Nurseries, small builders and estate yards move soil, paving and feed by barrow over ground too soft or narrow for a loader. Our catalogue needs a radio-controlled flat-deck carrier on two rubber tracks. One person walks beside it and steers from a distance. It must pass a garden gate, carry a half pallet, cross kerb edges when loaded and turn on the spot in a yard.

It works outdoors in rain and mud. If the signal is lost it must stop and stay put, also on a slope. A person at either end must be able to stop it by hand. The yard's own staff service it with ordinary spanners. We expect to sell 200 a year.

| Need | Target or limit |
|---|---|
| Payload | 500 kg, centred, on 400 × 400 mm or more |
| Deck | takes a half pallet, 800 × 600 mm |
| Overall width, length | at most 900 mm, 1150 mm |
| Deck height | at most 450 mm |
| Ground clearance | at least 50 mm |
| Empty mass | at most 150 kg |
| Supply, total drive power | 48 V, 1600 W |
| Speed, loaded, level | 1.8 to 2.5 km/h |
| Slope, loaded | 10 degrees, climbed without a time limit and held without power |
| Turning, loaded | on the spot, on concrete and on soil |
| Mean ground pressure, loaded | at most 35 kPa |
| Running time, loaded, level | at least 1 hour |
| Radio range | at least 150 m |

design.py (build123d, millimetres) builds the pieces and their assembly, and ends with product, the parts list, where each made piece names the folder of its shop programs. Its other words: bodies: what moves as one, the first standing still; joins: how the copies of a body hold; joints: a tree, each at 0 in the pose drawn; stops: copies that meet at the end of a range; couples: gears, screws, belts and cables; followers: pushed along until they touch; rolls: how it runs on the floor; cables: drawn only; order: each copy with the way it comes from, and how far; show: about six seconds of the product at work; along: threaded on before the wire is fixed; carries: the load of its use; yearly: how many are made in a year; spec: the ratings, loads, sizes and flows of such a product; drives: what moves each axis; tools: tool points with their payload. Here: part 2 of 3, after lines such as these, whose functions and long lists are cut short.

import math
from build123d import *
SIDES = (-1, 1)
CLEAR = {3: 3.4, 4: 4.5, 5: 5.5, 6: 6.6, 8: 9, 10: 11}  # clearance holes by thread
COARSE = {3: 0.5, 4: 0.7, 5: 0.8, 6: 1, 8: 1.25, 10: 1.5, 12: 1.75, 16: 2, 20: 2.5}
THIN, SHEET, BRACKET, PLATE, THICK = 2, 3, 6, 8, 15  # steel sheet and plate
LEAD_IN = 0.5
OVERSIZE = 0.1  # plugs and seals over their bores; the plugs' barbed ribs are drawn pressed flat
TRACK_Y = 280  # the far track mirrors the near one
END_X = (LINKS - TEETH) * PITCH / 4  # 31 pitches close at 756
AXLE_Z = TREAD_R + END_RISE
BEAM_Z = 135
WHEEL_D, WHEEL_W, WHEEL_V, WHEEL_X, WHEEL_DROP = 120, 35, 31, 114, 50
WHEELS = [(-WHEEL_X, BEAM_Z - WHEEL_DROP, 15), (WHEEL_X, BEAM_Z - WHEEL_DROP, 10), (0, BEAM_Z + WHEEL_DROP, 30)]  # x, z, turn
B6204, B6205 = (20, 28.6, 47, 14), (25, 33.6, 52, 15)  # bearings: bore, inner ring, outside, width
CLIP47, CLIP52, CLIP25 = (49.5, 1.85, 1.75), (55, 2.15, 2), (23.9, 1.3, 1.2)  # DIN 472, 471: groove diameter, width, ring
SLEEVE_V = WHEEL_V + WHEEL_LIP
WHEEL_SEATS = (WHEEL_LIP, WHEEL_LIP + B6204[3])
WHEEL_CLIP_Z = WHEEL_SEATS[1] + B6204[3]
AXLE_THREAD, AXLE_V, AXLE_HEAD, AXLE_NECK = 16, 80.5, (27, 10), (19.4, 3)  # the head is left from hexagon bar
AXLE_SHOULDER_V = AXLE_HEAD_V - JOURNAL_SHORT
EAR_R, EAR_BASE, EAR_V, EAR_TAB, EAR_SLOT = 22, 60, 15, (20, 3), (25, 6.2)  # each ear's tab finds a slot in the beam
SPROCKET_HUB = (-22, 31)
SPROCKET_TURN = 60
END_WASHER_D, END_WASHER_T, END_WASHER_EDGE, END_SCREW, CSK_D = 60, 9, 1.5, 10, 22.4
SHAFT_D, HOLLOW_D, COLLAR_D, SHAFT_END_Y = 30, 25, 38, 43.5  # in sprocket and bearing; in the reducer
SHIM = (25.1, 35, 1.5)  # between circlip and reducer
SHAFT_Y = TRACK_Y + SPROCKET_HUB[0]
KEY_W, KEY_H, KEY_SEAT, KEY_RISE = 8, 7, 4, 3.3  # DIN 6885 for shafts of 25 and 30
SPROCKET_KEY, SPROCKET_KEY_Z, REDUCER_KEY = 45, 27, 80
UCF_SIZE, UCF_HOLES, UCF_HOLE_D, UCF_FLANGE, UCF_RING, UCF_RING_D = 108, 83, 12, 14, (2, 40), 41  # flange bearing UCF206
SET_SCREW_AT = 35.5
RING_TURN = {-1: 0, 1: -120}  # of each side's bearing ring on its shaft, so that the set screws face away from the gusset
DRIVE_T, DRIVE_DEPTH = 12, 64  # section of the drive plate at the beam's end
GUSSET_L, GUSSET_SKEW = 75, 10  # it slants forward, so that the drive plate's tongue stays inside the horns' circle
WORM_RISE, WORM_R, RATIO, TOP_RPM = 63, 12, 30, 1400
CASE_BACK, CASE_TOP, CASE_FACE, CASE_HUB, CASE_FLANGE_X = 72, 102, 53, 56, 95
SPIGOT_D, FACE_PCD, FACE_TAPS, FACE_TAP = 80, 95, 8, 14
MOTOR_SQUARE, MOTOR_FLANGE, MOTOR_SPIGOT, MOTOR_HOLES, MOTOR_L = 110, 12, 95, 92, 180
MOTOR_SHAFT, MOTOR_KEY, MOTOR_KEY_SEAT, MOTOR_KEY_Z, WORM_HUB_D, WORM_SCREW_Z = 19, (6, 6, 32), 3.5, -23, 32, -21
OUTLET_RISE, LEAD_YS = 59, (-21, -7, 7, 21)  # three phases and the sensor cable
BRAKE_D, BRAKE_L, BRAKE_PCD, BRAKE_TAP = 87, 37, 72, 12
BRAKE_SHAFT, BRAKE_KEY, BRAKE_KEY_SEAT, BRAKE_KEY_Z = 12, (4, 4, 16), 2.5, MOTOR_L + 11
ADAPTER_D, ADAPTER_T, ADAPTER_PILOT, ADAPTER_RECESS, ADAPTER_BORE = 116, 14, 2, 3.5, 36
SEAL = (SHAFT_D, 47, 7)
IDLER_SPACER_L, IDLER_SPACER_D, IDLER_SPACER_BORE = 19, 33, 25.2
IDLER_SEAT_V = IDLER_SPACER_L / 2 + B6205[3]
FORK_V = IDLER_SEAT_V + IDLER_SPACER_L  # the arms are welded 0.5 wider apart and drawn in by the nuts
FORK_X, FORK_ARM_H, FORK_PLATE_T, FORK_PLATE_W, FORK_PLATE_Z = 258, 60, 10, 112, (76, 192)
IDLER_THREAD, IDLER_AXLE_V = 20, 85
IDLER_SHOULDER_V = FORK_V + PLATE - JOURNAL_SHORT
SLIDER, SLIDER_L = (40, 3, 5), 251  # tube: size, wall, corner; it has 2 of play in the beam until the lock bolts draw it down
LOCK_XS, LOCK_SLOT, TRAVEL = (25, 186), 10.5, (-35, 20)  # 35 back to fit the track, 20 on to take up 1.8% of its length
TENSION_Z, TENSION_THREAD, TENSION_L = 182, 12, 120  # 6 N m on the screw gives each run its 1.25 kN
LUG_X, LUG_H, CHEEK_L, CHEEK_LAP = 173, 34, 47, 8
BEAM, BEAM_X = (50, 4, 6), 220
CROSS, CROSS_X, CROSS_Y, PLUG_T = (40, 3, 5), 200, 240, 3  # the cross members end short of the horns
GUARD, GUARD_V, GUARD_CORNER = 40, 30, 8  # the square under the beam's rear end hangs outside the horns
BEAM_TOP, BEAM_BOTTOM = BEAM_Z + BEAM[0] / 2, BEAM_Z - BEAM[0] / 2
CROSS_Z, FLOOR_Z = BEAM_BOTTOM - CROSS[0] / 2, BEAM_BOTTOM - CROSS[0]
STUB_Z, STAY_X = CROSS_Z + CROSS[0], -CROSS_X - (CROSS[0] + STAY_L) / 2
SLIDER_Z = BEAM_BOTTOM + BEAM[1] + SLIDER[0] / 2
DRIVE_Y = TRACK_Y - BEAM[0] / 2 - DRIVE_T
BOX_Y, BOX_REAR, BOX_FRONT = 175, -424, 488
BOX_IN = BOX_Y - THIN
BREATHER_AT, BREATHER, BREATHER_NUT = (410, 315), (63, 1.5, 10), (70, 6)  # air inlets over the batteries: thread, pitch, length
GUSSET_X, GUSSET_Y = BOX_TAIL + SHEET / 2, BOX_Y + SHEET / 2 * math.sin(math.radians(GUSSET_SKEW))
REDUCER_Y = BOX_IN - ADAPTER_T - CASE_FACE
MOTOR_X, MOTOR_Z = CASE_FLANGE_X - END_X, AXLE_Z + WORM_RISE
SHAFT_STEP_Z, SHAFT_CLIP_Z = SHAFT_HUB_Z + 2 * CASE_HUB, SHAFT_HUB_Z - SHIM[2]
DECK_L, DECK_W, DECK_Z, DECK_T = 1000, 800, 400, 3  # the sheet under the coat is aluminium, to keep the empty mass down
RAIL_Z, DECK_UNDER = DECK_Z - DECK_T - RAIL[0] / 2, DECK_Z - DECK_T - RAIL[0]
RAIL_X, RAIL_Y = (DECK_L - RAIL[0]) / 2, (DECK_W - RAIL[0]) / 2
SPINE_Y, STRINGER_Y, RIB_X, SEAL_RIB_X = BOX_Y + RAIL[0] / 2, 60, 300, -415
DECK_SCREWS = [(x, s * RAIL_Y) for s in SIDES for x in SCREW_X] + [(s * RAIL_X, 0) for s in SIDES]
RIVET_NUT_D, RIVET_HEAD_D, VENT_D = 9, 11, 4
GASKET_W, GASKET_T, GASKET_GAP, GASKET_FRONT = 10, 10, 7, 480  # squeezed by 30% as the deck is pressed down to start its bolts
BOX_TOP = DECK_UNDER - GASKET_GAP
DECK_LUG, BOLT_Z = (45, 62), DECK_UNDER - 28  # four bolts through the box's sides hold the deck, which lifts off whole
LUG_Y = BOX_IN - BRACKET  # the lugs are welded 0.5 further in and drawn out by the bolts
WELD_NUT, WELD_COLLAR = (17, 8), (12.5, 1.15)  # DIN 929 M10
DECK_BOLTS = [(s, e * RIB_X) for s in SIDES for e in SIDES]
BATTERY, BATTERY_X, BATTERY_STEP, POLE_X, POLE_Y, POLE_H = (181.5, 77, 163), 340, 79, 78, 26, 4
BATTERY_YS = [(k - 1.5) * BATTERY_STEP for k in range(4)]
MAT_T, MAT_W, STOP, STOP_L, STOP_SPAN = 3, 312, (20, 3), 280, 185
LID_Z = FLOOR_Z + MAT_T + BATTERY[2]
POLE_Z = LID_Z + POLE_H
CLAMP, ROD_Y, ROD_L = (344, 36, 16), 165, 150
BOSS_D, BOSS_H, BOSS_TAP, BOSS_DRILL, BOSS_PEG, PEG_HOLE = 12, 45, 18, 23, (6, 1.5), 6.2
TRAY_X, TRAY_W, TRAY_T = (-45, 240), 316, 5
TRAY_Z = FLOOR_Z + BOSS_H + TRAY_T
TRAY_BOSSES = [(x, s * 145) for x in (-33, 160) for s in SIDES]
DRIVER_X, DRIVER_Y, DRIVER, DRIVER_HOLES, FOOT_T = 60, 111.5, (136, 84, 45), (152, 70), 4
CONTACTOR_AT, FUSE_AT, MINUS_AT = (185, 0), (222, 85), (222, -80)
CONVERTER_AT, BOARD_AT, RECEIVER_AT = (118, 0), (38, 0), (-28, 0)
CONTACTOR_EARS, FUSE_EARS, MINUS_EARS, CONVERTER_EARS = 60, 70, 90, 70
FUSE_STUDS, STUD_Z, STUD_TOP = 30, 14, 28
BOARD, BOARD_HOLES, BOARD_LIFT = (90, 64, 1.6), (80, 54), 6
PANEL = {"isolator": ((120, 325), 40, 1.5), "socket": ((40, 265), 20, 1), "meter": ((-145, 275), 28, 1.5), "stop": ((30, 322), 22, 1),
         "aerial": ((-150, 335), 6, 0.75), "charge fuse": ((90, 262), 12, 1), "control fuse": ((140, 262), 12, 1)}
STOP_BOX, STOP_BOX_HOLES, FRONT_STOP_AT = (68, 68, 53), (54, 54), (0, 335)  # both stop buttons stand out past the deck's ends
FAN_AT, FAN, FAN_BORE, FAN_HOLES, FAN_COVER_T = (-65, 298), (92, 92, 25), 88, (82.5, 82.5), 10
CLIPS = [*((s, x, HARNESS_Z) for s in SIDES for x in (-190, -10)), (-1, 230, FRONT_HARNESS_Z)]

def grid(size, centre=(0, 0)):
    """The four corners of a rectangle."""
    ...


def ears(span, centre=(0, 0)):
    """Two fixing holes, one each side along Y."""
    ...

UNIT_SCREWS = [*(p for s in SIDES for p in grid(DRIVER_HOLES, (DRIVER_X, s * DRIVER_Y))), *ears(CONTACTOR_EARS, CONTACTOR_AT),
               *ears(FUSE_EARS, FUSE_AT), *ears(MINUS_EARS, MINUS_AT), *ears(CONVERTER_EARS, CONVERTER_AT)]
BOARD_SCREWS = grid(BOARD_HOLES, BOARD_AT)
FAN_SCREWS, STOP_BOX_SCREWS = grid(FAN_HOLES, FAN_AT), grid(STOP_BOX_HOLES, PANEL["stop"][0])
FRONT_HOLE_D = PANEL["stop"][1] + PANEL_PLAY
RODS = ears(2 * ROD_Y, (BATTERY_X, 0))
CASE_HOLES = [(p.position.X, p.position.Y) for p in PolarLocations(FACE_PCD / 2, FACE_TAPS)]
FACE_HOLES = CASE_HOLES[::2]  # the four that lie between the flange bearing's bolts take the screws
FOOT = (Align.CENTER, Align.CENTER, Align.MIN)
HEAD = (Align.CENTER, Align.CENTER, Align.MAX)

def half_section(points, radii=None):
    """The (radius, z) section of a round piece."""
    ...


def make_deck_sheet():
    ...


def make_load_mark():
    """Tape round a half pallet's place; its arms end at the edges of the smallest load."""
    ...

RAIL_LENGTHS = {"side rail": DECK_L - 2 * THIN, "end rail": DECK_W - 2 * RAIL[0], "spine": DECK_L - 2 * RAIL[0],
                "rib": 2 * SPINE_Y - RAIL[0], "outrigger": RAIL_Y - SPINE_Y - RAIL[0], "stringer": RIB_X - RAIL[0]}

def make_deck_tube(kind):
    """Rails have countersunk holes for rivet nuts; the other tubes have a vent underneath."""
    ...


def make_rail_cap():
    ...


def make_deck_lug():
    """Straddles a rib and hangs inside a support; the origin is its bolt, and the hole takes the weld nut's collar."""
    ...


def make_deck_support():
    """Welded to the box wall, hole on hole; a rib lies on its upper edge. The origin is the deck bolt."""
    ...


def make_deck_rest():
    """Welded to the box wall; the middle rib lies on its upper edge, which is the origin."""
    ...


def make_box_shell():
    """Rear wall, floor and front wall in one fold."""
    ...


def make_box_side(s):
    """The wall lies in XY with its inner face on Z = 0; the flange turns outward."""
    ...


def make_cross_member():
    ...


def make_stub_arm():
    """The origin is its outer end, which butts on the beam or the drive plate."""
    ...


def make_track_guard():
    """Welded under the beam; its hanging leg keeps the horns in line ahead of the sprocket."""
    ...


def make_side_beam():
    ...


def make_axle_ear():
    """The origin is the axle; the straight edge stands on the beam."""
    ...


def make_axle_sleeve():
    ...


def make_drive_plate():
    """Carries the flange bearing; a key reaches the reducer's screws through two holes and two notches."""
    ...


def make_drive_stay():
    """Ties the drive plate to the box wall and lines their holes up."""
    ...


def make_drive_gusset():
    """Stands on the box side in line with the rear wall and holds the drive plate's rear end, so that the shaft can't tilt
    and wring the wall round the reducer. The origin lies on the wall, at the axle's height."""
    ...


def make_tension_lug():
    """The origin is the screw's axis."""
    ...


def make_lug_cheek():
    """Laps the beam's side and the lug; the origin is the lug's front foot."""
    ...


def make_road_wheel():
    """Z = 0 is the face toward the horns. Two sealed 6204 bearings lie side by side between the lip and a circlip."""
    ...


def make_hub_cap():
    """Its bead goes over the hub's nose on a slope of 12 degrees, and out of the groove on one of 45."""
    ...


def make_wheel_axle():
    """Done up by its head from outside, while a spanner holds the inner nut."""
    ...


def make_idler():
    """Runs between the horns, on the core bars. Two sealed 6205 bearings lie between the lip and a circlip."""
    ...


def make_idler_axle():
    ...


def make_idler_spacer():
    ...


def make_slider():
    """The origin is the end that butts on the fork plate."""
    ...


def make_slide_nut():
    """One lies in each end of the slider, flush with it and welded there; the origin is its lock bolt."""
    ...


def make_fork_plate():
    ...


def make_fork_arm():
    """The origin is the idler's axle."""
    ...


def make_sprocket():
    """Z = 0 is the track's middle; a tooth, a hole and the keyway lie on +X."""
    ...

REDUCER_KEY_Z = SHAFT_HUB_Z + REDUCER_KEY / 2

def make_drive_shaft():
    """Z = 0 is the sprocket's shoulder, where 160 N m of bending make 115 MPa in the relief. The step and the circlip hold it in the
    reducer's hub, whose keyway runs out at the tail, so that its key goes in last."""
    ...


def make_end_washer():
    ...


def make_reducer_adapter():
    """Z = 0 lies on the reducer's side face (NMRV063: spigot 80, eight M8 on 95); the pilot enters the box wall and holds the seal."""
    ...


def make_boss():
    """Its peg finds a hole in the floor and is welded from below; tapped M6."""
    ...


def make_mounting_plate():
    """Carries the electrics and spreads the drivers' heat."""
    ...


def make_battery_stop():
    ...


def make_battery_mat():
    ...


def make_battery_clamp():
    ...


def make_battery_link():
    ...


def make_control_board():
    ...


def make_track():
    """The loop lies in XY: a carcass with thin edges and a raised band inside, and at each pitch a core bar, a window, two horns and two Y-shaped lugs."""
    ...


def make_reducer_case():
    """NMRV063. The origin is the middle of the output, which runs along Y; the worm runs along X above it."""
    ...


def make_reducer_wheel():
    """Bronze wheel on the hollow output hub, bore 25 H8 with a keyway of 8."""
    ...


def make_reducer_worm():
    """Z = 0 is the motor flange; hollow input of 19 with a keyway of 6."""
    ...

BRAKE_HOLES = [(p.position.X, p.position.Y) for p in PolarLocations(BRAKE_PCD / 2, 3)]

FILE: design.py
def make_motor_stator():
    """Finned case with windings, Hall sensors and thermistor. Z = 0 is the flange; the leads leave on top, over the brake."""
    with BuildPart() as part:
        with BuildSketch():
            RectangleRounded(MOTOR_SQUARE, MOTOR_SQUARE, 8)
            with Locations(*grid((MOTOR_HOLES, MOTOR_HOLES))):
                Circle(CLEAR[8] / 2, mode=Mode.SUBTRACT)
        extrude(amount=MOTOR_FLANGE)
        Cylinder(MOTOR_SPIGOT / 2, 3, align=HEAD)
        revolve(half_section([(0, 0), (48, 0), (48, MOTOR_L - 18), (52, MOTOR_L - 18), (52, MOTOR_L), (0, MOTOR_L)], {4: 5}), Axis.Z)
        with PolarLocations(50, 24, 7.5):
            Box(7, 3, MOTOR_L - 22, align=FOOT)
        with Locations((6 - OUTLET_RISE, 0, MOTOR_L)):
            Box(26, 54, 18, align=HEAD)
        revolve(half_section([(0, -3), (10.1, -3), (10.1, 20), (29, 20), (29, MOTOR_L - 30), (10.1, MOTOR_L - 30), (10.1, MOTOR_L), (0, MOTOR_L)]),
                Axis.Z, mode=Mode.SUBTRACT)
        with Locations(*[(x, y, MOTOR_L) for x, y in BRAKE_HOLES]):
            Hole(4 / 2, BRAKE_TAP)
    return part.part


def make_motor_rotor():
    """Keyed at both ends: for the worm, and for the brake's disc."""
    nose, tail = MOTOR_SHAFT / 2, BRAKE_SHAFT / 2
    with BuildPart() as part:
        revolve(half_section([(0, -43), (nose, -43), (nose, -3), (10, -3), (10, 25), (28.4, 25), (28.4, MOTOR_L - 35), (10, MOTOR_L - 35),
                              (10, MOTOR_L), (tail, MOTOR_L), (tail, MOTOR_L + 22), (0, MOTOR_L + 22)]), Axis.Z)
        for floor, z, (width, height, length) in ((nose - MOTOR_KEY_SEAT, MOTOR_KEY_Z, MOTOR_KEY), (tail - BRAKE_KEY_SEAT, BRAKE_KEY_Z, BRAKE_KEY)):
            with BuildSketch(Plane.YZ.offset(floor)):
                with Locations((0, z)):
                    SlotOverall(length, width, rotation=90)
            extrude(amount=height, mode=Mode.SUBTRACT)
    return part.part


def make_brake_body():
    """Friction plate, armature, springs and coil; Z = 0 is the motor's back. It is drawn released."""
    r = BRAKE_D / 2
    with BuildPart() as part:
        revolve(half_section([(12.5, 0), (r, 0), (r, BRAKE_L - 1), (r - 1, BRAKE_L), (12.5, BRAKE_L), (12.5, 9.2), (31, 9.2), (31, 2.8), (12.5, 2.8)]), Axis.Z)
        with Locations(*BRAKE_HOLES):
            Hole(CLEAR[4] / 2)
    return part.part


def make_brake_disc():
    bore = BRAKE_SHAFT / 2
    with BuildPart() as part:
        revolve(half_section([(bore, 0), (12, 0), (12, 3), (30, 3), (30, 9), (12, 9), (12, 20), (bore, 20)]), Axis.Z)
        Box(bore + 1.8, BRAKE_KEY[0], 20, align=(Align.MIN, Align.CENTER, Align.MIN), mode=Mode.SUBTRACT)
    return part.part


def make_key(width, height, length):
    """DIN 6885 A: along Z, standing on X = 0."""
    with BuildPart() as part:
        with BuildSketch(Plane.YZ):
            SlotOverall(length, width, rotation=90)
        extrude(amount=height)
    return part.part


def make_flange_bearing():
    """UCF206 housing with the insert's outer ring; Z = 0 is the mounting face."""
    with BuildPart() as part:
        with BuildSketch():
            RectangleRounded(UCF_SIZE, UCF_SIZE, 12)
            with Locations(*grid((UCF_HOLES, UCF_HOLES))):
                Circle(UCF_HOLE_D / 2, mode=Mode.SUBTRACT)
        extrude(amount=UCF_FLANGE)
        revolve(half_section([(0, 0), (39, 0), (39, 31), (0, 31)], {2: 4}), Axis.Z)
        race = UCF_RING_D / 2 + 0.05
        revolve(half_section([(0, 0), (29, 0), (29, 8), (race, 8), (race, 28), (29, 28), (29, 31), (0, 31)]), Axis.Z, mode=Mode.SUBTRACT)
    return part.part


def make_flange_bearing_ring():
    with BuildPart() as part:
        with Locations((0, 0, UCF_RING[0])):
            Cylinder(UCF_RING_D / 2, UCF_RING[1] - UCF_RING[0], align=FOOT)
        Hole(SHAFT_D / 2)
        with Locations(*[Rot(0, 0, a) * Location((UCF_RING_D / 2, 0, SET_SCREW_AT), (0, 90, 0)) for a in (0, 120)]):
            Hole(6 / 2, 8)
    return part.part


def make_ring(bore, outside, height):
    """Washers, spacers, seals and bearings' inner rings."""
    with BuildPart() as part:
        Cylinder(outside / 2, height, align=FOOT)
        Hole(bore / 2)
    return part.part


def make_outer_ring(bearing):
    """With balls and seals, which lie a little under its faces."""
    _, ring, outside, width = bearing
    r, land = outside / 2, outside / 2 - 3
    with BuildPart() as part:
        revolve(half_section([(ring / 2 + 0.05, 0.3), (land, 0.3), (land, 0), (r, 0), (r, width), (land, width), (land, width - 0.3),
                              (ring / 2 + 0.05, width - 0.3)]), Axis.Z)
    return part.part


def make_circlip(inside, outside, thickness):
    with BuildPart() as part:
        with BuildSketch():
            Circle(outside / 2)
            Circle(inside / 2, mode=Mode.SUBTRACT)
            Rectangle(outside, inside / 4, align=(Align.MAX, Align.CENTER), mode=Mode.SUBTRACT)
        extrude(amount=thickness)
    return part.part


# ---- Bought: fasteners and small fittings

def make_hexagon(across, height, bore=0):
    """Nuts, and bolts' heads."""
    corner = across / math.sqrt(3)
    drop = min((corner - across / 2) * 0.8, height / 3)
    with BuildPart() as part:
        with BuildSketch():
            RegularPolygon(corner, 6)
        extrude(amount=height)
        revolve(half_section([(bore / 2, 0), (across / 2 - 0.02, 0), (corner + 0.02, drop), (corner + 0.02, height - drop),
                              (across / 2 - 0.02, height), (bore / 2, height)]), Axis.Z, mode=Mode.INTERSECT)
    return part.part


def shank(d, length, top=0):
    return half_section([(0, -length), (d / 2 - 0.6, -length), (d / 2, 0.6 - length), (d / 2, top), (0, top)])


def make_bolt(d, length):
    with BuildPart() as part:
        add(make_hexagon(*{10: (16, 6.4), 12: (18, 7.5)}[d]))
        revolve(shank(d, length), Axis.Z)
    return part.part


def make_lock_nut(d):
    across, height, collar, top = {4: (7, 3.2, 6.6, 5), 6: (10, 5.2, 9.4, 7), 10: (16, 8.4, 15, 11.4)}[d]
    with BuildPart() as part:
        add(make_hexagon(across, height, d))
        revolve(half_section([(d / 2, height), (collar / 2, height), (0.43 * collar, top), (d / 2, top)]), Axis.Z)
    return part.part


def make_weld_nut():
    """Z = 0 lies on the lug, with the projections melted down; the collar centres it."""
    with BuildPart() as part:
        add(make_hexagon(*WELD_NUT))
        Cylinder((WELD_COLLAR[0] - 0.1) / 2, WELD_COLLAR[1], align=HEAD)
        Hole(10 / 2)
    return part.part


def make_socket_screw(d, length, head, key):
    """head: the section of the head above the shank, or None for a set screw or rod."""
    top = max(z for _, z in head) if head else 0
    with BuildPart() as part:
        revolve(shank(d, length), Axis.Z)
        if head:
            revolve(half_section([(0, head[0][1]), *head, (0, top)]), Axis.Z)
        if key:
            with BuildSketch(Plane.XY.offset(top)):
                RegularPolygon(key / 2, 6, major_radius=False)
            extrude(amount=-0.7 * key, mode=Mode.SUBTRACT)
    return part.part


def make_cap_screw(d, length):
    r, key = {4: (3.5, 3), 5: (4.25, 4), 6: (5, 5), 8: (6.5, 6)}[d]
    return make_socket_screw(d, length, [(r, 0), (r, 0.9 * d), (r - 0.1 * d, d)], key)


def make_rivet_nut():
    with BuildPart() as part:
        r, head = RIVET_NUT_D / 2, RIVET_HEAD_D / 2
        revolve(half_section([(3.3, 0), (head, 0), (r, r - head), (r, -14), (3, -14), (3, -5), (3.3, -5)]), Axis.Z)
    return part.part


def make_tube_plug(tube):
    size, wall, corner = tube
    with BuildPart() as part:
        with BuildSketch():
            RectangleRounded(size, size, corner)
        extrude(amount=PLUG_T)
        fillet(part.edges().group_by(Axis.Z)[-1], 1.5)
        with BuildSketch():
            RectangleRounded(size - 2 * wall + OVERSIZE, size - 2 * wall + OVERSIZE, corner - wall)
            Rectangle(size - 2 * wall - 4, size - 2 * wall - 4, mode=Mode.SUBTRACT)
        extrude(amount=-12)
    return part.part


def make_gasket():
    """Foam strip laid round the box's flanges, at its free thickness."""
    length = GASKET_FRONT - SEAL_RIB_X
    with BuildPart() as part:
        with BuildSketch():
            with Locations((SEAL_RIB_X + length / 2, 0)):
                Rectangle(length + GASKET_W, 2 * SPINE_Y + GASKET_W)
                Rectangle(length - GASKET_W, 2 * SPINE_Y - GASKET_W, mode=Mode.SUBTRACT)
        extrude(amount=GASKET_T)
    return part.part


def make_breather():
    """Goes in from outside; Z = 0 is the wall's outer face. Its louvres shed water outward."""
    r, length = BREATHER[0] / 2, BREATHER[2]
    with BuildPart() as part:
        with GridLocations(0, 9, 1, 6):
            Box(2 * r, 1.5, 7, rotation=(-35, 0, 0))
        Cylinder(r - 1, length, mode=Mode.INTERSECT)
        revolve(half_section([(r - 3.5, -length), (r, -length), (r, 0), (r + 4, 0), (r + 3, 4), (r - 3.5, 4)]), Axis.Z)
    return part.part


def make_cable_clip():
    with BuildPart() as part:
        Box(30, 36, 2, align=FOOT)
        Box(10, 36, 14, align=FOOT)
        with Locations((0, 0, 2)):
            Box(10, 32, 10, align=FOOT, mode=Mode.SUBTRACT)
    return part.part


# ---- Bought: electrics

def make_battery():
    with BuildPart() as part:
        with BuildSketch():
            RectangleRounded(BATTERY[0] - 1, BATTERY[1] - 1, 4)
        extrude(amount=BATTERY[2] - 18)
        with BuildSketch(Plane.XY.offset(BATTERY[2] - 18)):
            RectangleRounded(*BATTERY[:2], 4)
        extrude(amount=18)
        with BuildSketch():
            RectangleRounded(*BATTERY[:2], 4)
        extrude(amount=30)
        with Locations(*[(x, y, BATTERY[2]) for x, y in ears(2 * POLE_Y, (POLE_X, 0))]):
            Box(12, 12, POLE_H, align=FOOT)
            with Locations((0, 0, POLE_H)):
                Hole(5 / 2, 10)
    return part.part


LUG_REACH, LUG_TOP = 12, 20


def make_cable_lug():
    with BuildPart() as part:
        with BuildSketch():
            with Locations((-LUG_REACH / 2, 0)):
                SlotCenterToCenter(LUG_REACH, 12)
            Circle(CLEAR[5] / 2, mode=Mode.SUBTRACT)
        extrude(amount=THIN)
        with Locations((-LUG_REACH, 0, 0)):
            Cylinder(4.2, LUG_TOP, align=FOOT)
    return part.part


def foot(size, holes):
    """The fixing flange of an electrical unit."""
    with BuildSketch() as sketch:
        RectangleRounded(*size, 4)
        with Locations(*holes):
            Circle(CLEAR[4] / 2, mode=Mode.SUBTRACT)
    return sketch.sketch


POWER_X, POWER_Z, POWER_STEP, HALL_Z, CONTROL_AT = 80, 30, 24, 12, (50, 0, 53)


def make_driver():
    """Phases and Hall socket at the rear, supply at the front, control socket on top."""
    with BuildPart() as part:
        extrude(foot((164, DRIVER[1]), grid(DRIVER_HOLES)), amount=FOOT_T)
        Box(*DRIVER, align=FOOT)
        with Locations((-DRIVER[0] / 2, 0, DRIVER[2])):
            with GridLocations(0, 10, 1, 8):
                Box(104, 6, 8, align=(Align.MIN, Align.CENTER, Align.MAX), mode=Mode.SUBTRACT)
        with Locations((0, 0, POWER_Z)):
            Box(2 * POWER_X, 48, 13)
        with Locations((-POWER_X, LEAD_YS[3], HALL_Z)):
            Box(14, 16, 10, align=(Align.MIN, Align.CENTER, Align.CENTER))
        with Locations(CONTROL_AT):
            Box(10, 16, 10, align=HEAD)
    return part.part


MAIN_STUD, COIL_TAB = (11, 69), (14, 62)


def make_contactor():
    with BuildPart() as part:
        extrude(foot((24, 72), ears(CONTACTOR_EARS)), amount=FOOT_T)
        revolve(half_section([(0, 0), (22, 0), (22, 55), (0, 55)], {2: 3}), Axis.Z)
        with GridLocations(2 * MAIN_STUD[0], 0, 2, 1):
            Cylinder(3, MAIN_STUD[1], align=FOOT)
        with Locations(*ears(2 * COIL_TAB[0])):
            Cylinder(1.5, COIL_TAB[1], align=FOOT)
    return part.part


MINUS_STUDS = (-30, -10, 10, 30)


def make_stud_block(span, studs, d):
    """The fuse holder and the minus bar."""
    with BuildPart() as part:
        extrude(foot((24, span + 14), ears(span)), amount=FOOT_T)
        Box(24, span - 14, STUD_Z, align=FOOT)
        with Locations(*[(0, y) for y in studs]):
            Cylinder(d / 2, STUD_TOP, align=FOOT)
    return part.part


def make_main_fuse():
    with BuildPart() as part:
        with BuildSketch():
            SlotCenterToCenter(FUSE_STUDS, 12, rotation=90)
            with Locations(*ears(FUSE_STUDS)):
                Circle(CLEAR[5] / 2, mode=Mode.SUBTRACT)
        extrude(amount=1)
        Box(13, 13, 7, align=FOOT)
    return part.part


CONVERTER_POSTS, CONVERTER_TOP = (36, 16), 32


def make_converter():
    with BuildPart() as part:
        extrude(foot((50, 82), ears(CONVERTER_EARS)), amount=FOOT_T)
        Box(50, 58, 24, align=FOOT)
        with Locations(*grid(CONVERTER_POSTS)):
            Cylinder(2, CONVERTER_TOP, align=FOOT)
    return part.part


RECEIVER = (26, 46, 15)


def make_receiver():
    with BuildPart() as part:
        Box(*RECEIVER, align=FOOT)
        fillet(part.edges().filter_by(Axis.Z), 3)
    return part.part


def fan_frame(thickness):
    with BuildPart() as part:
        with BuildSketch():
            RectangleRounded(*FAN[:2], 4)
            Circle(FAN_BORE / 2, mode=Mode.SUBTRACT)
            with Locations(*grid(FAN_HOLES)):
                Circle(CLEAR[4] / 2, mode=Mode.SUBTRACT)
        extrude(amount=thickness)
    return part.part


def make_fan():
    """Blows out through Z = 0; the impeller is drawn fast to its frame"""
    with BuildPart() as part:
        add(fan_frame(FAN[2]))
        Cylinder(17, FAN[2] - 2, align=FOOT)
        with PolarLocations(0, 2, 45, 180):
            Box(FAN_BORE + 4, 4, 3, align=FOOT)
        with Locations((0, 0, 14)):
            with PolarLocations(28, 7):
                Box(27, 18, 1.2, rotation=(50, 0, 0))
    return part.part


def make_fan_cover():
    """Z = 0 is the wall's outer face; the louvres overlap and shed water outward. The mesh behind them is not drawn"""
    with BuildPart() as louvres:
        with Locations((0, 0, FAN_COVER_T / 2)):
            with GridLocations(7, 0, 12, 1):
                Box(1, FAN[1], 1.2 * FAN_COVER_T, rotation=(0, -45, 0))
        Cylinder(FAN_BORE / 2 + 1, FAN_COVER_T, align=FOOT, mode=Mode.INTERSECT)
    with BuildPart() as part:
        add(fan_frame(FAN_COVER_T))
        add(louvres.part)
    return part.part


STOP_BOX_TAP = 12


def make_stop_box():
    """Open toward the wall, which is Z = 0; its corner posts have threaded inserts."""
    with BuildPart() as part:
        with BuildSketch():
            RectangleRounded(*STOP_BOX[:2], 6)
        extrude(amount=STOP_BOX[2])
        with BuildSketch():
            Rectangle(STOP_BOX[0] - 2 * THIN, STOP_BOX[1] - 2 * THIN)
            with Locations(*grid(STOP_BOX_HOLES)):
                Rectangle(11, 11, mode=Mode.SUBTRACT)
        extrude(amount=STOP_BOX[2] - THIN, mode=Mode.SUBTRACT)
        Hole(FRONT_HOLE_D / 2)
        with Locations(*grid(STOP_BOX_HOLES)):
            Hole(4 / 2, STOP_BOX_TAP)
    return part.part


PANEL_FUSES = ("charge fuse", "control fuse")
# Panel fittings: section outside the wall, thread length, body length, and the terminals' spread, diameter and end
FITTINGS = {"isolator": ([(27, 0), (27, 6), (18, 8), (17, 18)], 16, 40, (22, 8, 54)),
            "socket": ([(13, 0), (13, 2), (11, 2), (11, 14), (10, 15)], 12, 18, (7, 3, 24)),
            "meter": ([(18.5, 0), (18.5, 3), (17, 5)], 14, 20, (18, 3, 30)),
            "stop": ([(15, 0), (15, 8), (10, 8), (10, 16), (20, 16), (20, 24), (16, 28), (8, 30)], 14, 40, (8, 3, 48)),
            "aerial": ([(5.5, 0), (5.5, 12), (4.5, 14), (3.5, 60), (2, 62)], 9, 10, (0, 3, 14)),
            **dict.fromkeys(PANEL_FUSES, ([(8, 0), (8, 3), (6.5, 3), (6.5, 11)], 10, 28, (7, 2.5, 36)))}
PANEL_NUTS = {"isolator": (46, 6), "socket": (24, 4), "meter": (34, 5), "stop": (27, 5), "aerial": (8, 3), **dict.fromkeys(PANEL_FUSES, (15, 4))}


def make_fitting(kind):
    """Goes in from outside; Z = 0 is the wall's outer face."""
    outside, threaded, body, (spread, d, end) = FITTINGS[kind]
    r = PANEL[kind][1] / 2
    with BuildPart() as part:
        revolve(half_section([(0, -body), (r - 1, -body), (r - 1, -threaded), (r, -threaded), (r, 0), *outside, (0, outside[-1][1])]), Axis.Z)
        with GridLocations(spread, 0, 2 if spread else 1, 1):
            Cylinder(d / 2, end, align=HEAD)
        if kind == "isolator":
            with BuildSketch(Plane.XY.offset(outside[-1][1])):
                SlotOverall(52, 12)
            extrude(amount=16)
    return part.part


# ---- Places

def outward(s, x, y, z, turn=0):
    """At a distance y from the middle on side s, with the piece's Z pointing outward, turned up from +X."""
    return Location((x, s * y, z), (-90 * s, 0, -s * turn))


def inward(s, x, y, z, turn=0):
    return outward(-s, x, -y, z, turn)


def upright(x, y, z):
    """A flat piece stood up: its Y becomes Z."""
    return Location((x, y, z), (90, 0, 0))


def lengthwise(x, y, z):
    """The piece's Z along +X, its Y up."""
    return Location((x, y, z), (90, 90, 0))


def on_tray(at, lift=0):
    return Location((*at, TRAY_Z + lift))


def on_rear(at, lift=0):
    """On the rear wall's outer face, with the piece's Z pointing outward and its X up."""
    return Location((BOX_REAR - lift, *at), (0, -90, 0))


def on_panel(kind):
    return on_rear(PANEL[kind][0])


FLIP, ACROSS = Rot(180, 0, 0), Rot(0, 0, 90)
AXLES = [(s, x, z, turn) for s in SIDES for x, z, turn in WHEELS]
HUBS = [outward(s * way, x, way * TRACK_Y + WHEEL_V, z, turn) for s, x, z, turn in AXLES for way in (1, -1)]
SHAFTS = [outward(s, -END_X, SHAFT_Y, AXLE_Z, SPROCKET_TURN) for s in SIDES]
IDLERS = [outward(s, END_X, TRACK_Y, AXLE_Z) for s in SIDES]
MOTORS = [Location((MOTOR_X, s * REDUCER_Y, MOTOR_Z), (0, 90, 0)) for s in SIDES]
BEARING_RINGS = [p * Pos(0, 0, DRIVE_Y - SHAFT_Y) * FLIP * Rot(0, 0, RING_TURN[s]) for s, p in zip(SIDES, SHAFTS)]
UCF_BOLTS = [(s, x, z) for s in SIDES for x, z in grid((UCF_HOLES, UCF_HOLES), (-END_X, AXLE_Z))]
STOP_BUTTONS = [on_rear(PANEL["stop"][0], STOP_BOX[2]), Location((BOX_FRONT, *FRONT_STOP_AT), (0, 90, 0))]
BEHIND = Pos(0, 0, -THIN) * FLIP  # from a wall's outer face to its inner one
POLES = [(BATTERY_X + POLE_X, y + s * POLE_Y) for y in BATTERY_YS for s in SIDES]

if __name__ == "__main__":
    deck_tubes = {kind: make_deck_tube(kind) for kind in RAIL_LENGTHS}
    rail_cap, deck_lug, support, rest, rivet_nut = make_rail_cap(), make_deck_lug(), make_deck_support(), make_deck_rest(), make_rivet_nut()
    cross_member, side_beam, ear, sleeve = make_cross_member(), make_side_beam(), make_axle_ear(), make_axle_sleeve()
    stub_arm, guard, brake_body, brake_disc = make_stub_arm(), make_track_guard(), make_brake_body(), make_brake_disc()
    drive_plate, stay, gusset, tension_lug, cheek = make_drive_plate(), make_drive_stay(), make_drive_gusset(), make_tension_lug(), make_lug_cheek()
    cross_plug, beam_plug, boss, battery_stop = make_tube_plug(CROSS), make_tube_plug(BEAM), make_boss(), make_battery_stop()

    wheel, cap, wheel_axle = make_road_wheel(), make_hub_cap(), make_wheel_axle()
    idler, idler_axle, idler_spacer = make_idler(), make_idler_axle(), make_idler_spacer()
    slider, slide_nut, fork_plate, fork_arm = make_slider(), make_slide_nut(), make_fork_plate(), make_fork_arm()
    sprocket, shaft, end_washer, adapter, track = make_sprocket(), make_drive_shaft(), make_end_washer(), make_reducer_adapter(), make_track()
    case, worm_wheel, worm, stator, rotor = make_reducer_case(), make_reducer_wheel(), make_reducer_worm(), make_motor_stator(), make_motor_rotor()
    housing, insert, shim, seal = make_flange_bearing(), make_flange_bearing_ring(), make_ring(*SHIM), make_ring(SEAL[0], SEAL[1] + OVERSIZE, SEAL[2])
    wheel_outer, wheel_inner = make_outer_ring(B6204), make_ring(B6204[0], B6204[1], B6204[3])
    idler_outer, idler_inner = make_outer_ring(B6205), make_ring(B6205[0], B6205[1], B6205[3])
    wheel_clip, idler_clip, shaft_clip = make_circlip(41, *CLIP47[::2]), make_circlip(46, *CLIP52[::2]), make_circlip(CLIP25[0], 30, CLIP25[2])
    sprocket_key, reducer_key, motor_key = make_key(KEY_W, KEY_H, SPROCKET_KEY), make_key(KEY_W, KEY_H, REDUCER_KEY), make_key(*MOTOR_KEY)
    brake_key, long_screw, stop_button = make_key(*BRAKE_KEY), make_cap_screw(4, 45), make_fitting("stop")
    washer6, washer10, washer16, washer20 = make_ring(6.4, 12, 1.6), make_ring(10.5, 20, 2), make_ring(17, 30, 3), make_ring(21, 37, 3)
    wave_washer, washer8, breather, breather_nut = make_ring(5.3, 11, 0.5), make_ring(8.4, 16, 1.6), make_breather(), make_hexagon(*BREATHER_NUT, BREATHER[0])
    nut5, nut12, nut16, nut20 = make_hexagon(8, 4.7, 5), make_hexagon(18, 10.8, 12), make_hexagon(24, 14.8, 16), make_hexagon(30, 18, 20)
    lock_nut4, lock_nut6, lock_nut10, weld_nut = make_lock_nut(4), make_lock_nut(6), make_lock_nut(10), make_weld_nut()
    deck_bolt, lock_bolt, bearing_bolt, tension_screw = make_bolt(10, 25), make_bolt(10, 20), make_bolt(10, 45), make_bolt(TENSION_THREAD, TENSION_L)
    unit_screw, pole_screw, tray_screw = make_cap_screw(4, 10), make_cap_screw(5, 10), make_cap_screw(6, 16)
    motor_screw, reducer_screw = make_cap_screw(8, 25), make_cap_screw(8, 30)
    deck_screw = make_socket_screw(6, 16, [(5.25, 0), (5.25, 0.5), (4.75, 1.3), (3.7, 2.4), (2.4, 3.3)], 4)
    end_screw = make_socket_screw(END_SCREW, 25, [(5, -6.2), (CSK_D / 2, 0)], 6)
    board_screw = make_socket_screw(3, 12, [(2.8, 0), (2.8, 1.1), (1.6, 2.4)], 2)
    set_screw, rod, board_spacer = make_socket_screw(6, 6, None, 3), make_socket_screw(6, ROD_L, None, 0), make_ring(3.2, 6, BOARD_LIFT)
    battery, link, cable_lug, driver, clip = make_battery(), make_battery_link(), make_cable_lug(), make_driver(), make_cable_clip()
    panel_nut = {kind: make_hexagon(*size, PANEL[kind][1]) for kind, size in PANEL_NUTS.items()}

    assembly = Compound(children=[
        Location() * make_box_shell(),  # Box shell-1
        upright(0, -BOX_IN, 0) * make_box_side(-1),  # Near box side-1
        upright(0, BOX_IN, 0) * make_box_side(1),  # Far box side-1
        *[Pos(e * CROSS_X, 0, CROSS_Z) * ACROSS * cross_member for e in SIDES],  # Cross member
        *[outward(s, e * CROSS_X, CROSS_Y, CROSS_Z) * cross_plug for s in SIDES for e in SIDES],  # Cross plug
        *[Location((e * CROSS_X, s * y, STUB_Z), (0, 0, 90 * s)) * stub_arm for s in SIDES for e, y in zip(SIDES, (DRIVE_Y, DRIVE_Y + DRIVE_T))],  # Stub arm
        *[Pos(0, s * TRACK_Y, BEAM_Z) * side_beam for s in SIDES],  # Side beam
        *[Location((GUARD / 2 - BEAM_X, s * TRACK_Y, BEAM_BOTTOM), (0, 0, 180 * (s < 0))) * guard for s in SIDES],  # Track guard
        *[Location((-BEAM_X, s * TRACK_Y, BEAM_Z), (0, -90, 0)) * beam_plug for s in SIDES],  # Beam plug
        *[upright(x, s * TRACK_Y + e * EAR_V, z) * Rot(0, 0, 180 * (z > BEAM_Z)) * ear for s, x, z, _ in AXLES for e in SIDES],  # Axle ear
        *[outward(s, x, TRACK_Y - SLEEVE_V, z) * sleeve for s, x, z, _ in AXLES],  # Axle sleeve
        *[upright(-END_X, s * (DRIVE_Y + DRIVE_T / 2), AXLE_Z) * drive_plate for s in SIDES],  # Drive plate
        *[Location((STAY_X, s * BOX_Y, BEAM_Z), (0, 0, 180 * (s < 0))) * stay for s in SIDES],  # Drive stay
        *[Location((GUSSET_X, s * GUSSET_Y, AXLE_Z), (90, (90 - GUSSET_SKEW) * s, 0)) * gusset for s in SIDES],  # Drive gusset
        *[lengthwise(LUG_X, s * TRACK_Y, TENSION_Z) * tension_lug for s in SIDES],  # Tension lug
        *[upright(LUG_X + THICK, s * TRACK_Y + e * (BEAM[0] + SHEET) / 2, BEAM_TOP) * cheek for s in SIDES for e in SIDES],  # Lug cheek
        *[upright(x, s * (BOX_IN - BRACKET / 2) + BRACKET / 2, BOLT_Z) * support for s, x in DECK_BOLTS],  # Deck support
        *[upright(0, s * (BOX_IN - BRACKET / 2) + BRACKET / 2, DECK_UNDER) * rest for s in SIDES],  # Deck rest
        *[Pos(x, y, FLOOR_Z) * boss for x, y in TRAY_BOSSES + RODS],  # Boss
        *[Location((BATTERY_X + e * STOP_SPAN / 2, 0, FLOOR_Z), (0, 0, -90 * e)) * battery_stop for e in SIDES],  # Battery stop

        *[Pos(0, s * RAIL_Y, RAIL_Z) * deck_tubes["side rail"] for s in SIDES],  # Side rail
        *[Pos(e * RAIL_X, 0, RAIL_Z) * ACROSS * deck_tubes["end rail"] for e in SIDES],  # End rail
        *[Pos(0, s * SPINE_Y, RAIL_Z) * deck_tubes["spine"] for s in SIDES],  # Deck spine
        *[Pos(x, 0, RAIL_Z) * ACROSS * deck_tubes["rib"] for x in (-RIB_X, RIB_X, 0, SEAL_RIB_X)],  # Deck rib
        *[Pos(x, s * (SPINE_Y + RAIL_Y) / 2, RAIL_Z) * ACROSS * deck_tubes["outrigger"] for s in SIDES for x in (-RIB_X, 0, RIB_X)],  # Outrigger
        *[Pos(e * RIB_X / 2, s * STRINGER_Y, RAIL_Z) * deck_tubes["stringer"] for e in SIDES for s in SIDES],  # Deck stringer
        *[Location((e * (DECK_L / 2 - THIN), s * RAIL_Y, RAIL_Z), (0, 90 * e, 0)) * rail_cap for s in SIDES for e in SIDES],  # Rail cap
        *[upright(x, s * (LUG_Y - SHEET / 2) + SHEET / 2, BOLT_Z) * deck_lug for s, x in DECK_BOLTS],  # Deck lug
        *[inward(s, x, LUG_Y - SHEET, BOLT_Z) * weld_nut for s, x in DECK_BOLTS],  # Weld nut
        *[Pos(x, y, DECK_Z - DECK_T) * rivet_nut for x, y in DECK_SCREWS],  # Rivet nut
        Pos(0, 0, BOX_TOP) * make_gasket(),  # Gasket-1
        *[outward(s, x, BOX_Y, BOLT_Z) * washer10 for s, x in DECK_BOLTS],  # Deck washer
        *[outward(s, x, BOX_Y + 2, BOLT_Z) * deck_bolt for s, x in DECK_BOLTS],  # Deck bolt
        Pos(0, 0, DECK_Z - DECK_T) * make_deck_sheet(),  # Deck sheet-1
        *[Pos(x, y, DECK_Z) * deck_screw for x, y in DECK_SCREWS],  # Deck screw
        Pos(0, 0, DECK_Z) * make_load_mark(),  # Load mark-1

        *[upright(0, s * TRACK_Y, AXLE_Z) * track for s in SIDES],  # Track
        *[outward(s, x, TRACK_Y, z) * wheel_axle for s, x, z, _ in AXLES],  # Wheel axle
        *[p * wheel for p in HUBS],  # Road wheel
        *[p * Pos(0, 0, z) * wheel_outer for p in HUBS for z in WHEEL_SEATS],  # Wheel bearing outer
        *[p * Pos(0, 0, z) * wheel_inner for p in HUBS for z in WHEEL_SEATS],  # Wheel bearing inner
        *[p * Pos(0, 0, WHEEL_CLIP_Z) * wheel_clip for p in HUBS],  # Wheel circlip
        *[p * Pos(0, 0, WHEEL_CLIP_Z) * washer16 for p in HUBS[1::2]],  # Wheel washer
        *[p * Pos(0, 0, WHEEL_CLIP_Z + 3) * nut16 for p in HUBS[1::2]],  # Wheel nut
        *[p * Pos(0, 0, WHEEL_W) * cap for p in HUBS],  # Hub cap

        *[Pos(FORK_X, s * TRACK_Y, SLIDER_Z) * slider for s in SIDES],  # Slider
        *[Pos(x, s * TRACK_Y, BEAM_BOTTOM + BEAM[1] + SLIDER[1]) * slide_nut for s in SIDES for x in LOCK_XS],  # Slide nut
        *[lengthwise(FORK_X, s * TRACK_Y, sum(FORK_PLATE_Z) / 2) * fork_plate for s in SIDES],  # Fork plate
        *[p * way * Pos(0, 0, FORK_V) * fork_arm for p in IDLERS for way in (Location(), FLIP)],  # Fork arm
        *[p * idler for p in IDLERS],  # Idler
        *[p * Pos(0, 0, z) * idler_outer for p in IDLERS for z in (-IDLER_SEAT_V, IDLER_SPACER_L / 2)],  # Idler bearing outer
        *[p * Pos(0, 0, z) * idler_inner for p in IDLERS for z in (-IDLER_SEAT_V, IDLER_SPACER_L / 2)],  # Idler bearing inner
        *[p * Pos(0, 0, IDLER_SEAT_V) * idler_clip for p in IDLERS],  # Idler circlip
        *[p * Pos(0, 0, z) * idler_spacer for p in IDLERS for z in (-FORK_V, -IDLER_SPACER_L / 2, IDLER_SEAT_V)],  # Idler spacer
        *[p * idler_axle for p in IDLERS],  # Idler axle
        *[p * way * Pos(0, 0, FORK_V + PLATE) * washer20 for p in IDLERS for way in (Location(), FLIP)],  # Idler washer
        *[p * way * Pos(0, 0, FORK_V + PLATE + 3) * nut20 for p in IDLERS for way in (Location(), FLIP)],  # Idler nut
        *[Pos(x, s * TRACK_Y, BEAM_BOTTOM) * FLIP * washer10 for s in SIDES for x in LOCK_XS],  # Lock washer
        *[Pos(x, s * TRACK_Y, BEAM_BOTTOM - 2) * FLIP * lock_bolt for s in SIDES for x in LOCK_XS],  # Lock bolt
        *[Location((FORK_X - TENSION_L, s * TRACK_Y, TENSION_Z), (0, -90, 0)) * tension_screw for s in SIDES],  # Tension screw
        *[lengthwise(LUG_X + THICK, s * TRACK_Y, TENSION_Z) * nut12 for s in SIDES],  # Jam nut

        *[p * Pos(0, 0, -SPROCKET_HUB[0]) * sprocket for p in SHAFTS],  # Sprocket
        *[p * shaft for p in SHAFTS],  # Drive shaft
        *[p * Pos(SHAFT_D / 2 - KEY_SEAT, 0, SPROCKET_KEY_Z) * sprocket_key for p in SHAFTS],  # Sprocket key
        *[p * Pos(0, 0, SPROCKET_HUB[1] - SPROCKET_HUB[0]) * end_washer for p in SHAFTS],  # End washer
        *[p * Pos(0, 0, SPROCKET_HUB[1] - SPROCKET_HUB[0] + END_WASHER_T) * end_screw for p in SHAFTS],  # End screw
        *[p * Pos(HOLLOW_D / 2 - KEY_SEAT, 0, REDUCER_KEY_Z) * reducer_key for p in SHAFTS],  # Reducer key
        *[p * Pos(0, 0, SHAFT_CLIP_Z) * shim for p in SHAFTS],  # Shaft shim
        *[p * Pos(0, 0, SHAFT_CLIP_Z - CLIP25[2]) * shaft_clip for p in SHAFTS],  # Shaft circlip
        *[inward(s, -END_X, DRIVE_Y, AXLE_Z) * housing for s in SIDES],  # Flange bearing
        *[p * insert for p in BEARING_RINGS],  # Flange bearing ring
        *[p * Rot(0, 0, a) * Location((SHAFT_D / 2 + 6, 0, SET_SCREW_AT), (0, 90, 0)) * set_screw for p in BEARING_RINGS for a in (0, 120)],  # Set screw
        *[outward(s, x, DRIVE_Y + DRIVE_T, z) * bearing_bolt for s, x, z in UCF_BOLTS],  # Bearing bolt
        *[inward(s, x, DRIVE_Y - UCF_FLANGE, z) * washer10 for s, x, z in UCF_BOLTS],  # Bearing washer
        *[inward(s, x, DRIVE_Y - UCF_FLANGE - 2, z) * lock_nut10 for s, x, z in UCF_BOLTS],  # Bearing nut
        *[outward(s, -END_X, BOX_IN - ADAPTER_T, AXLE_Z) * adapter for s in SIDES],  # Reducer adapter
        *[outward(s, -END_X, BOX_IN + ADAPTER_PILOT - LEAD_IN - SEAL[2], AXLE_Z) * seal for s in SIDES],  # Shaft seal
        *[Pos(-END_X, s * REDUCER_Y, AXLE_Z) * case for s in SIDES],  # Reducer case
        *[p * Pos(0, 0, REDUCER_Y - SHAFT_Y) * worm_wheel for p in SHAFTS],  # Reducer wheel
        *[p * worm for p in MOTORS],  # Reducer worm
        *[outward(s, x - END_X, BOX_Y, AXLE_Z + z) * washer8 for s in SIDES for x, z in FACE_HOLES],  # Reducer washer
        *[outward(s, x - END_X, BOX_Y + 1.6, AXLE_Z + z) * reducer_screw for s in SIDES for x, z in FACE_HOLES],  # Reducer screw
        *[p * stator for p in MOTORS],  # Motor stator
        *[p * rotor for p in MOTORS],  # Motor rotor
        *[p * Pos(MOTOR_SHAFT / 2 - MOTOR_KEY_SEAT, 0, MOTOR_KEY_Z) * motor_key for p in MOTORS],  # Motor key
        *[p * Location((-MOTOR_SHAFT / 2 - 6, 0, WORM_SCREW_Z), (0, -90, 0)) * set_screw for p in MOTORS],  # Worm screw
        *[p * Pos(x, y, MOTOR_FLANGE) * motor_screw for p in MOTORS for x, y in grid((MOTOR_HOLES, MOTOR_HOLES))],  # Motor screw
        *[p * Pos(0, 0, MOTOR_L) * brake_body for p in MOTORS],  # Brake body
        *[p * Pos(0, 0, MOTOR_L) * brake_disc for p in MOTORS],  # Brake disc
        *[p * Pos(BRAKE_SHAFT / 2 - BRAKE_KEY_SEAT, 0, BRAKE_KEY_Z) * brake_key for p in MOTORS],  # Brake key
        *[p * Pos(x, y, MOTOR_L + BRAKE_L) * long_screw for p in MOTORS for x, y in BRAKE_HOLES],  # Brake screw

        Pos(BATTERY_X, 0, FLOOR_Z) * make_battery_mat(),  # Battery mat-1
        *[Pos(BATTERY_X, y, FLOOR_Z + MAT_T) * battery for y in BATTERY_YS],  # Battery
        *[Pos(x, y, FLOOR_Z + BOSS_H - BOSS_TAP + 3 + ROD_L) * rod for x, y in RODS],  # Battery rod
        Pos(BATTERY_X, 0, LID_Z) * make_battery_clamp(),  # Battery clamp-1
        *[Pos(x, y, LID_Z + THIN) * washer6 for x, y in RODS],  # Clamp washer
        *[Pos(x, y, LID_Z + THIN + 1.6) * lock_nut6 for x, y in RODS],  # Clamp nut
        *[Pos(BATTERY_X + POLE_X, k * BATTERY_STEP, POLE_Z) * link for k in (-1, 0, 1)],  # Battery link
        *[Pos(*POLES[k], POLE_Z) * cable_lug for k in (0, -1)],  # Cable lug
        *[Pos(x, y, POLE_Z + THIN) * wave_washer for x, y in POLES],  # Pole washer
        *[Pos(x, y, POLE_Z + THIN + 0.5) * pole_screw for x, y in POLES],  # Pole screw
        Pos(0, 0, TRAY_Z - TRAY_T) * make_mounting_plate(),  # Mounting plate-1
        *[on_tray(at) * tray_screw for at in TRAY_BOSSES],  # Plate screw
        *[on_tray((DRIVER_X, s * DRIVER_Y)) * driver for s in SIDES],  # Motor driver
        on_tray(CONTACTOR_AT) * make_contactor(),  # Contactor-1
        on_tray(FUSE_AT) * make_stud_block(FUSE_EARS, (-FUSE_STUDS / 2, FUSE_STUDS / 2), 5),  # Fuse holder-1
        on_tray(FUSE_AT, STUD_Z) * make_main_fuse(),  # Main fuse-1
        *[on_tray(at, STUD_Z + 1) * wave_washer for at in ears(FUSE_STUDS, FUSE_AT)],  # Fuse washer
        *[on_tray(at, STUD_Z + 1.5) * nut5 for at in ears(FUSE_STUDS, FUSE_AT)],  # Fuse nut
        on_tray(MINUS_AT) * make_stud_block(MINUS_EARS, MINUS_STUDS, 6),  # Minus bar-1
        on_tray(CONVERTER_AT) * make_converter(),  # Converter-1
        *[on_tray(at, FOOT_T) * unit_screw for at in UNIT_SCREWS],  # Unit screw
        on_tray(RECEIVER_AT) * make_receiver(),  # Receiver-1
        *[on_tray(at) * board_spacer for at in BOARD_SCREWS],  # Board spacer
        on_tray(BOARD_AT, BOARD_LIFT) * make_control_board(),  # Control board-1
        *[on_tray(at, BOARD_LIFT + BOARD[2]) * board_screw for at in BOARD_SCREWS],  # Board screw
        *[inward(s, x, BOX_IN, z) * clip for s, x, z in CLIPS],  # Cable clip
        *[Location((BREATHER_AT[0], s * BOX_Y, BREATHER_AT[1]), (90, 90 + 90 * s, 0)) * breather for s in SIDES],  # Breather
        *[inward(s, BREATHER_AT[0], BOX_IN, BREATHER_AT[1]) * breather_nut for s in SIDES],  # Breather nut
        on_rear(FAN_AT) * BEHIND * make_fan(),  # Fan-1
        on_rear(FAN_AT) * make_fan_cover(),  # Fan cover-1
        *[on_rear(at, FAN_COVER_T) * long_screw for at in FAN_SCREWS],  # Fan screw
        *[on_rear(at, -FAN[2]) * BEHIND * lock_nut4 for at in FAN_SCREWS],  # Fan nut
        on_panel("isolator") * make_fitting("isolator"),  # Isolator-1
        on_panel("isolator") * BEHIND * panel_nut["isolator"],  # Isolator nut-1
        on_panel("socket") * make_fitting("socket"),  # Charge socket-1
        on_panel("socket") * BEHIND * panel_nut["socket"],  # Socket nut-1
        on_panel("meter") * make_fitting("meter"),  # Meter-1
        on_panel("meter") * BEHIND * panel_nut["meter"],  # Meter nut-1
        on_panel("aerial") * make_fitting("aerial"),  # Aerial-1
        on_panel("aerial") * BEHIND * panel_nut["aerial"],  # Aerial nut-1
        on_panel("charge fuse") * make_fitting("charge fuse"),  # Charge fuse-1
        on_panel("charge fuse") * BEHIND * panel_nut["charge fuse"],  # Charge fuse nut-1
        on_panel("control fuse") * make_fitting("control fuse"),  # Control fuse-1
        on_panel("control fuse") * BEHIND * panel_nut["control fuse"],  # Control fuse nut-1
        on_panel("stop") * make_stop_box(),  # Stop box-1
        *[on_rear(at) * BEHIND * unit_screw for at in STOP_BOX_SCREWS],  # Stop box screw
        *[p * stop_button for p in STOP_BUTTONS],  # Stop button
        *[p * BEHIND * panel_nut["stop"] for p in STOP_BUTTONS],  # Button nut
    ])


# ---- Product

S235, BLACK, ZINC = "mild steel S235", "#1b1c1d paint", "zinc steel"
NAMES = {-1: "near", 1: "far"}
WHEEL_NAMES = [f"{NAMES[s]} {axle} {twin}" for s in SIDES for axle in ("rear wheel", "front wheel", "upper roller") for twin in ("outer", "inner")]
UP, DOWN, FORE, AFT = [0, 0, 1], [0, 0, -1], [1, 0, 0], [-1, 0, 0]


def copies(name, count, block=0):
    """The names of one block of copies; with one block a side, block 0 is the near one."""
    return [f"{name}-{block * count + k + 1}" for k in range(count)]


def made(name, material=S235, finish=BLACK, **more):
    return {name: {"folder": name.lower().replace(" ", "_"), "material": material, "finish": finish, **more}}


def bought(name, what, finish=None, grams=None, **more):
    return {name: {"bought": what, **({"finish": finish} if finish else {}), **({"grams": grams} if grams else {}), **more}}


def thread(male, d, start, end, pitch=None):
    return {"male": male, "d": d, "pitch": pitch or COARSE[d], "from": list(start), "to": list(end)}


def axle_threads(d, shoulder, end, ways=SIDES):
    return [thread(True, d, (0, 0, s * (shoulder + 1.5 * COARSE[d])), (0, 0, s * end)) for s in ways]


def fitting(kind, name, nut, what, finish, grams):
    _, d, pitch = PANEL[kind]
    return {**bought(name, what, finish, grams, threads=[thread(True, d, (0, 0, 0), (0, 0, -FITTINGS[kind][1]), pitch)]),
            **bought(nut, f"panel nut M{d}x{pitch}", "nickel", round(d * d / 60, 1), threads=[thread(False, d, (0, 0, 0), (0, 0, PANEL_NUTS[kind][1]), pitch)])}


REDUCER = "worm gearbox NMRV063, 30:1, rated 160 N m at 1400 rpm input, hollow output 25, square input flange"
MOTOR = "brushless DC motor 48 V 800 W 1500 rpm with three Hall sensors, thermistor and rear shaft, 110 frame"
BRAKE = "spring-applied motor brake 4 N m, coil 24 V 20 W, bore 12"
UCF = "flange bearing unit UCF206, sealed"
PIECES = {
    **made("Deck sheet", "aluminium 5052-H32", "#474b55 paint"),
    **{name: piece for kind in ("Box shell", "Near box side", "Far box side", "Cross member", "Side beam", "Axle ear", "Axle sleeve", "Drive plate",
                                "Drive stay", "Tension lug", "Lug cheek", "Deck support", "Deck rest", "Battery stop", "Side rail", "End rail", "Deck spine",
                                "Deck rib", "Deck stringer", "Outrigger", "Rail cap", "Deck lug", "Slider", "Slide nut", "Fork plate", "Fork arm",
                                "Battery clamp", "Stub arm", "Track guard", "Drive gusset")
       for name, piece in made(kind).items()},
    **made("Boss", threads=[thread(False, 6, (0, 0, BOSS_H), (0, 0, BOSS_H - BOSS_TAP))]),
    **made("Road wheel", "aluminium A356"), **made("Idler", "cast iron"), **made("Sprocket", "ductile iron"),
    **made("Hub cap", "LDPE", "#1b1c1d plastic"),
    **made("Wheel axle", "steel C45", "blackened steel", threads=axle_threads(AXLE_THREAD, AXLE_SHOULDER_V, AXLE_V, [-1])),
    **made("Idler axle", "steel C45", "blackened steel", threads=axle_threads(IDLER_THREAD, IDLER_SHOULDER_V, IDLER_AXLE_V)),
    **made("Drive shaft", "steel C45", "blackened steel"),
    **made("Idler spacer", finish="blackened steel"), **made("End washer"),
    **made("Reducer adapter", "aluminium 6061-T6", "aluminium"), **made("Mounting plate", "aluminium 5052-H32", "aluminium"),
    **made("Battery mat", "rubber EPDM", "black rubber"), **made("Battery link", "copper", "tin"), **made("Control board", "FR4", "green plastic"),
    **bought("Track", "rubber track 160x72x31, endless belt with steel cords and core bars", "black rubber", 13000, material="rubber NR"),
    **bought("Reducer case", REDUCER, "#2f5f9f paint", 3600, material="aluminium A380", threads=[
        *[thread(False, 8, (x, s * CASE_FACE, z), (x, s * (CASE_FACE - FACE_TAP), z)) for s in SIDES for x, z in CASE_HOLES],
        *[thread(False, 8, (CASE_FLANGE_X, y, z), (CASE_FLANGE_X - MOTOR_FLANGE, y, z)) for y, z in grid((MOTOR_HOLES, MOTOR_HOLES), (0, WORM_RISE))]]),
    **bought("Reducer wheel", REDUCER, "bronze", 2000),
    **bought("Reducer worm", REDUCER, "steel", 600, threads=[thread(False, 6, (-WORM_HUB_D / 2, 0, WORM_SCREW_Z), (-MOTOR_SHAFT / 2, 0, WORM_SCREW_Z))]),
    **bought("Motor stator", MOTOR, "black paint", 3900, threads=[thread(False, 4, (x, y, MOTOR_L), (x, y, MOTOR_L - BRAKE_TAP)) for x, y in BRAKE_HOLES]),
    **bought("Motor rotor", MOTOR, "steel", 1700), **bought("Brake body", BRAKE, ZINC, 800), **bought("Brake disc", BRAKE, "steel", 80),
    **bought("Flange bearing", UCF, BLACK, 920, material="cast iron"),
    **bought("Flange bearing ring", UCF, "steel", 180, threads=[
        thread(False, 6, *[(r * math.cos(a), r * math.sin(a), SET_SCREW_AT) for r in (UCF_RING_D / 2, SHAFT_D / 2)]) for a in (0, 2 * math.pi / 3)]),
    **bought("Shaft seal", "radial shaft seal 30x47x7 NBR", "black rubber", 18, material="rubber NBR"),
    **bought("Wheel bearing outer", "BEARING 6204"), **bought("Wheel bearing inner", "BEARING 6204"),
    **bought("Idler bearing outer", "BEARING 6205"), **bought("Idler bearing inner", "BEARING 6205"),
    **bought("Wheel circlip", "circlip DIN 472 47x1.75", "blackened steel", 6, material="spring steel", flexible=True),
    **bought("Idler circlip", "circlip DIN 472 52x2", "blackened steel", 8, material="spring steel", flexible=True),
    **bought("Shaft circlip", "circlip DIN 471 25x1.2", "blackened steel", 2, material="spring steel", flexible=True),
    **bought("Shaft shim", "shim ring DIN 988 25x35x1.5", "steel", 5),
    **bought("Sprocket key", "parallel key DIN 6885 A 8x7x45", "steel", 19), **bought("Reducer key", "parallel key DIN 6885 A 8x7x80", "steel", 34),
    **bought("Motor key", "parallel key DIN 6885 A 6x6x32", "steel", 9), **bought("Brake key", "parallel key DIN 6885 A 4x4x16", "steel", 2),
    **bought("Cross plug", "ribbed tube plug 40x40", "#1b1c1d plastic", 8, material="LDPE"),
    **bought("Beam plug", "ribbed tube plug 50x50", "#1b1c1d plastic", 12, material="LDPE"),
    **bought("Weld nut", "weld nut DIN 929 M10", BLACK, 10, material=S235, threads=[thread(False, 10, (0, 0, -WELD_COLLAR[1]), (0, 0, WELD_NUT[1]))]),
    **bought("Rivet nut", "countersunk rivet nut M6", ZINC, 4, threads=[thread(False, 6, (0, 0, -5), (0, 0, -14))]),
    **bought("Gasket", "self-adhesive EPDM foam strip 10x10", "black foam", 40, material="foam"),
    **bought("Load mark", "self-adhesive outdoor marking tape 25x0.5", "yellow plastic", 58),
    **bought("Deck washer", "ISO7089 M10"), **bought("Deck bolt", "ISO4017 M10x25"), **bought("Deck screw", "ISO7380 M6x16", ZINC),
    **bought("Wheel washer", "ISO7089 M16"), **bought("Wheel nut", "ISO4032 M16"),
    **bought("Idler washer", "ISO7089 M20", "blackened steel"), **bought("Idler nut", "ISO4032 M20", "blackened steel"),
    **bought("Lock washer", "ISO7089 M10"), **bought("Lock bolt", "ISO4017 M10x20", "blackened steel"),
    **bought("Tension screw", "ISO4017 M12x120", ZINC), **bought("Jam nut", "ISO4032 M12", "blackened steel"),
    **bought("End screw", "ISO10642 M10x25", "blackened steel"), **bought("Set screw", "ISO4026 M6x6"), **bought("Worm screw", "ISO4026 M6x6"),

    **bought("Bearing bolt", "ISO4017 M10x45", "blackened steel"), **bought("Bearing washer", "ISO7089 M10"), **bought("Bearing nut", "ISO7040 M10"),
    **bought("Reducer screw", "ISO4762 M8x30"), **bought("Reducer washer", "ISO7089 M8"), **bought("Motor screw", "ISO4762 M8x25"),
    **bought("Battery rod", f"ROD M6x{ROD_L}"), **bought("Clamp washer", "ISO7089 M6"), **bought("Clamp nut", "ISO7040 M6"),
    **bought("Pole screw", "ISO4762 M5x10"), **bought("Plate screw", "ISO4762 M6x16"), **bought("Unit screw", "ISO4762 M4x10"),
    **bought("Pole washer", "DIN137 M5"), **bought("Fuse washer", "DIN137 M5"), **bought("Fuse nut", "ISO4032 M5"), **bought("Board screw", "ISO7045 M3x12"),
    **bought("Brake screw", "ISO4762 M4x45"), **bought("Fan screw", "ISO4762 M4x45"), **bought("Fan nut", "ISO10511 M4"),
    **bought("Stop box screw", "ISO4762 M4x10"),
    **bought("Board spacer", "nylon spacer 6x3.2x6", "white plastic", 0.2, material="PA6"),
    **bought("Cable clip", "self-adhesive cable saddle 36x30", "white plastic", 4, material="PA6"),
    **bought("Breather", "louvred vent plug M63x1.5 with mesh and gasket, 18 cm2 free", "#1b1c1d plastic", 22, material="PA6", threads=[
        thread(True, BREATHER[0], (0, 0, 0), (0, 0, -BREATHER[2]), BREATHER[1])]),
    **bought("Breather nut", "panel nut M63x1.5", "black plastic", 8, material="PA6", threads=[
        thread(False, BREATHER[0], (0, 0, 0), (0, 0, BREATHER_NUT[1]), BREATHER[1])]),
    **bought("Cable lug", "right-angle crimp ring terminal 10 mm2 M5", "tin", 5, material="copper"),
    **bought("Battery", "sealed lead-acid battery 12 V 20 Ah", "#33363a plastic", 6100, threads=[
        thread(False, 5, (x, y, BATTERY[2] + POLE_H), (x, y, BATTERY[2] + POLE_H - 10)) for x, y in ears(2 * POLE_Y, (POLE_X, 0))]),
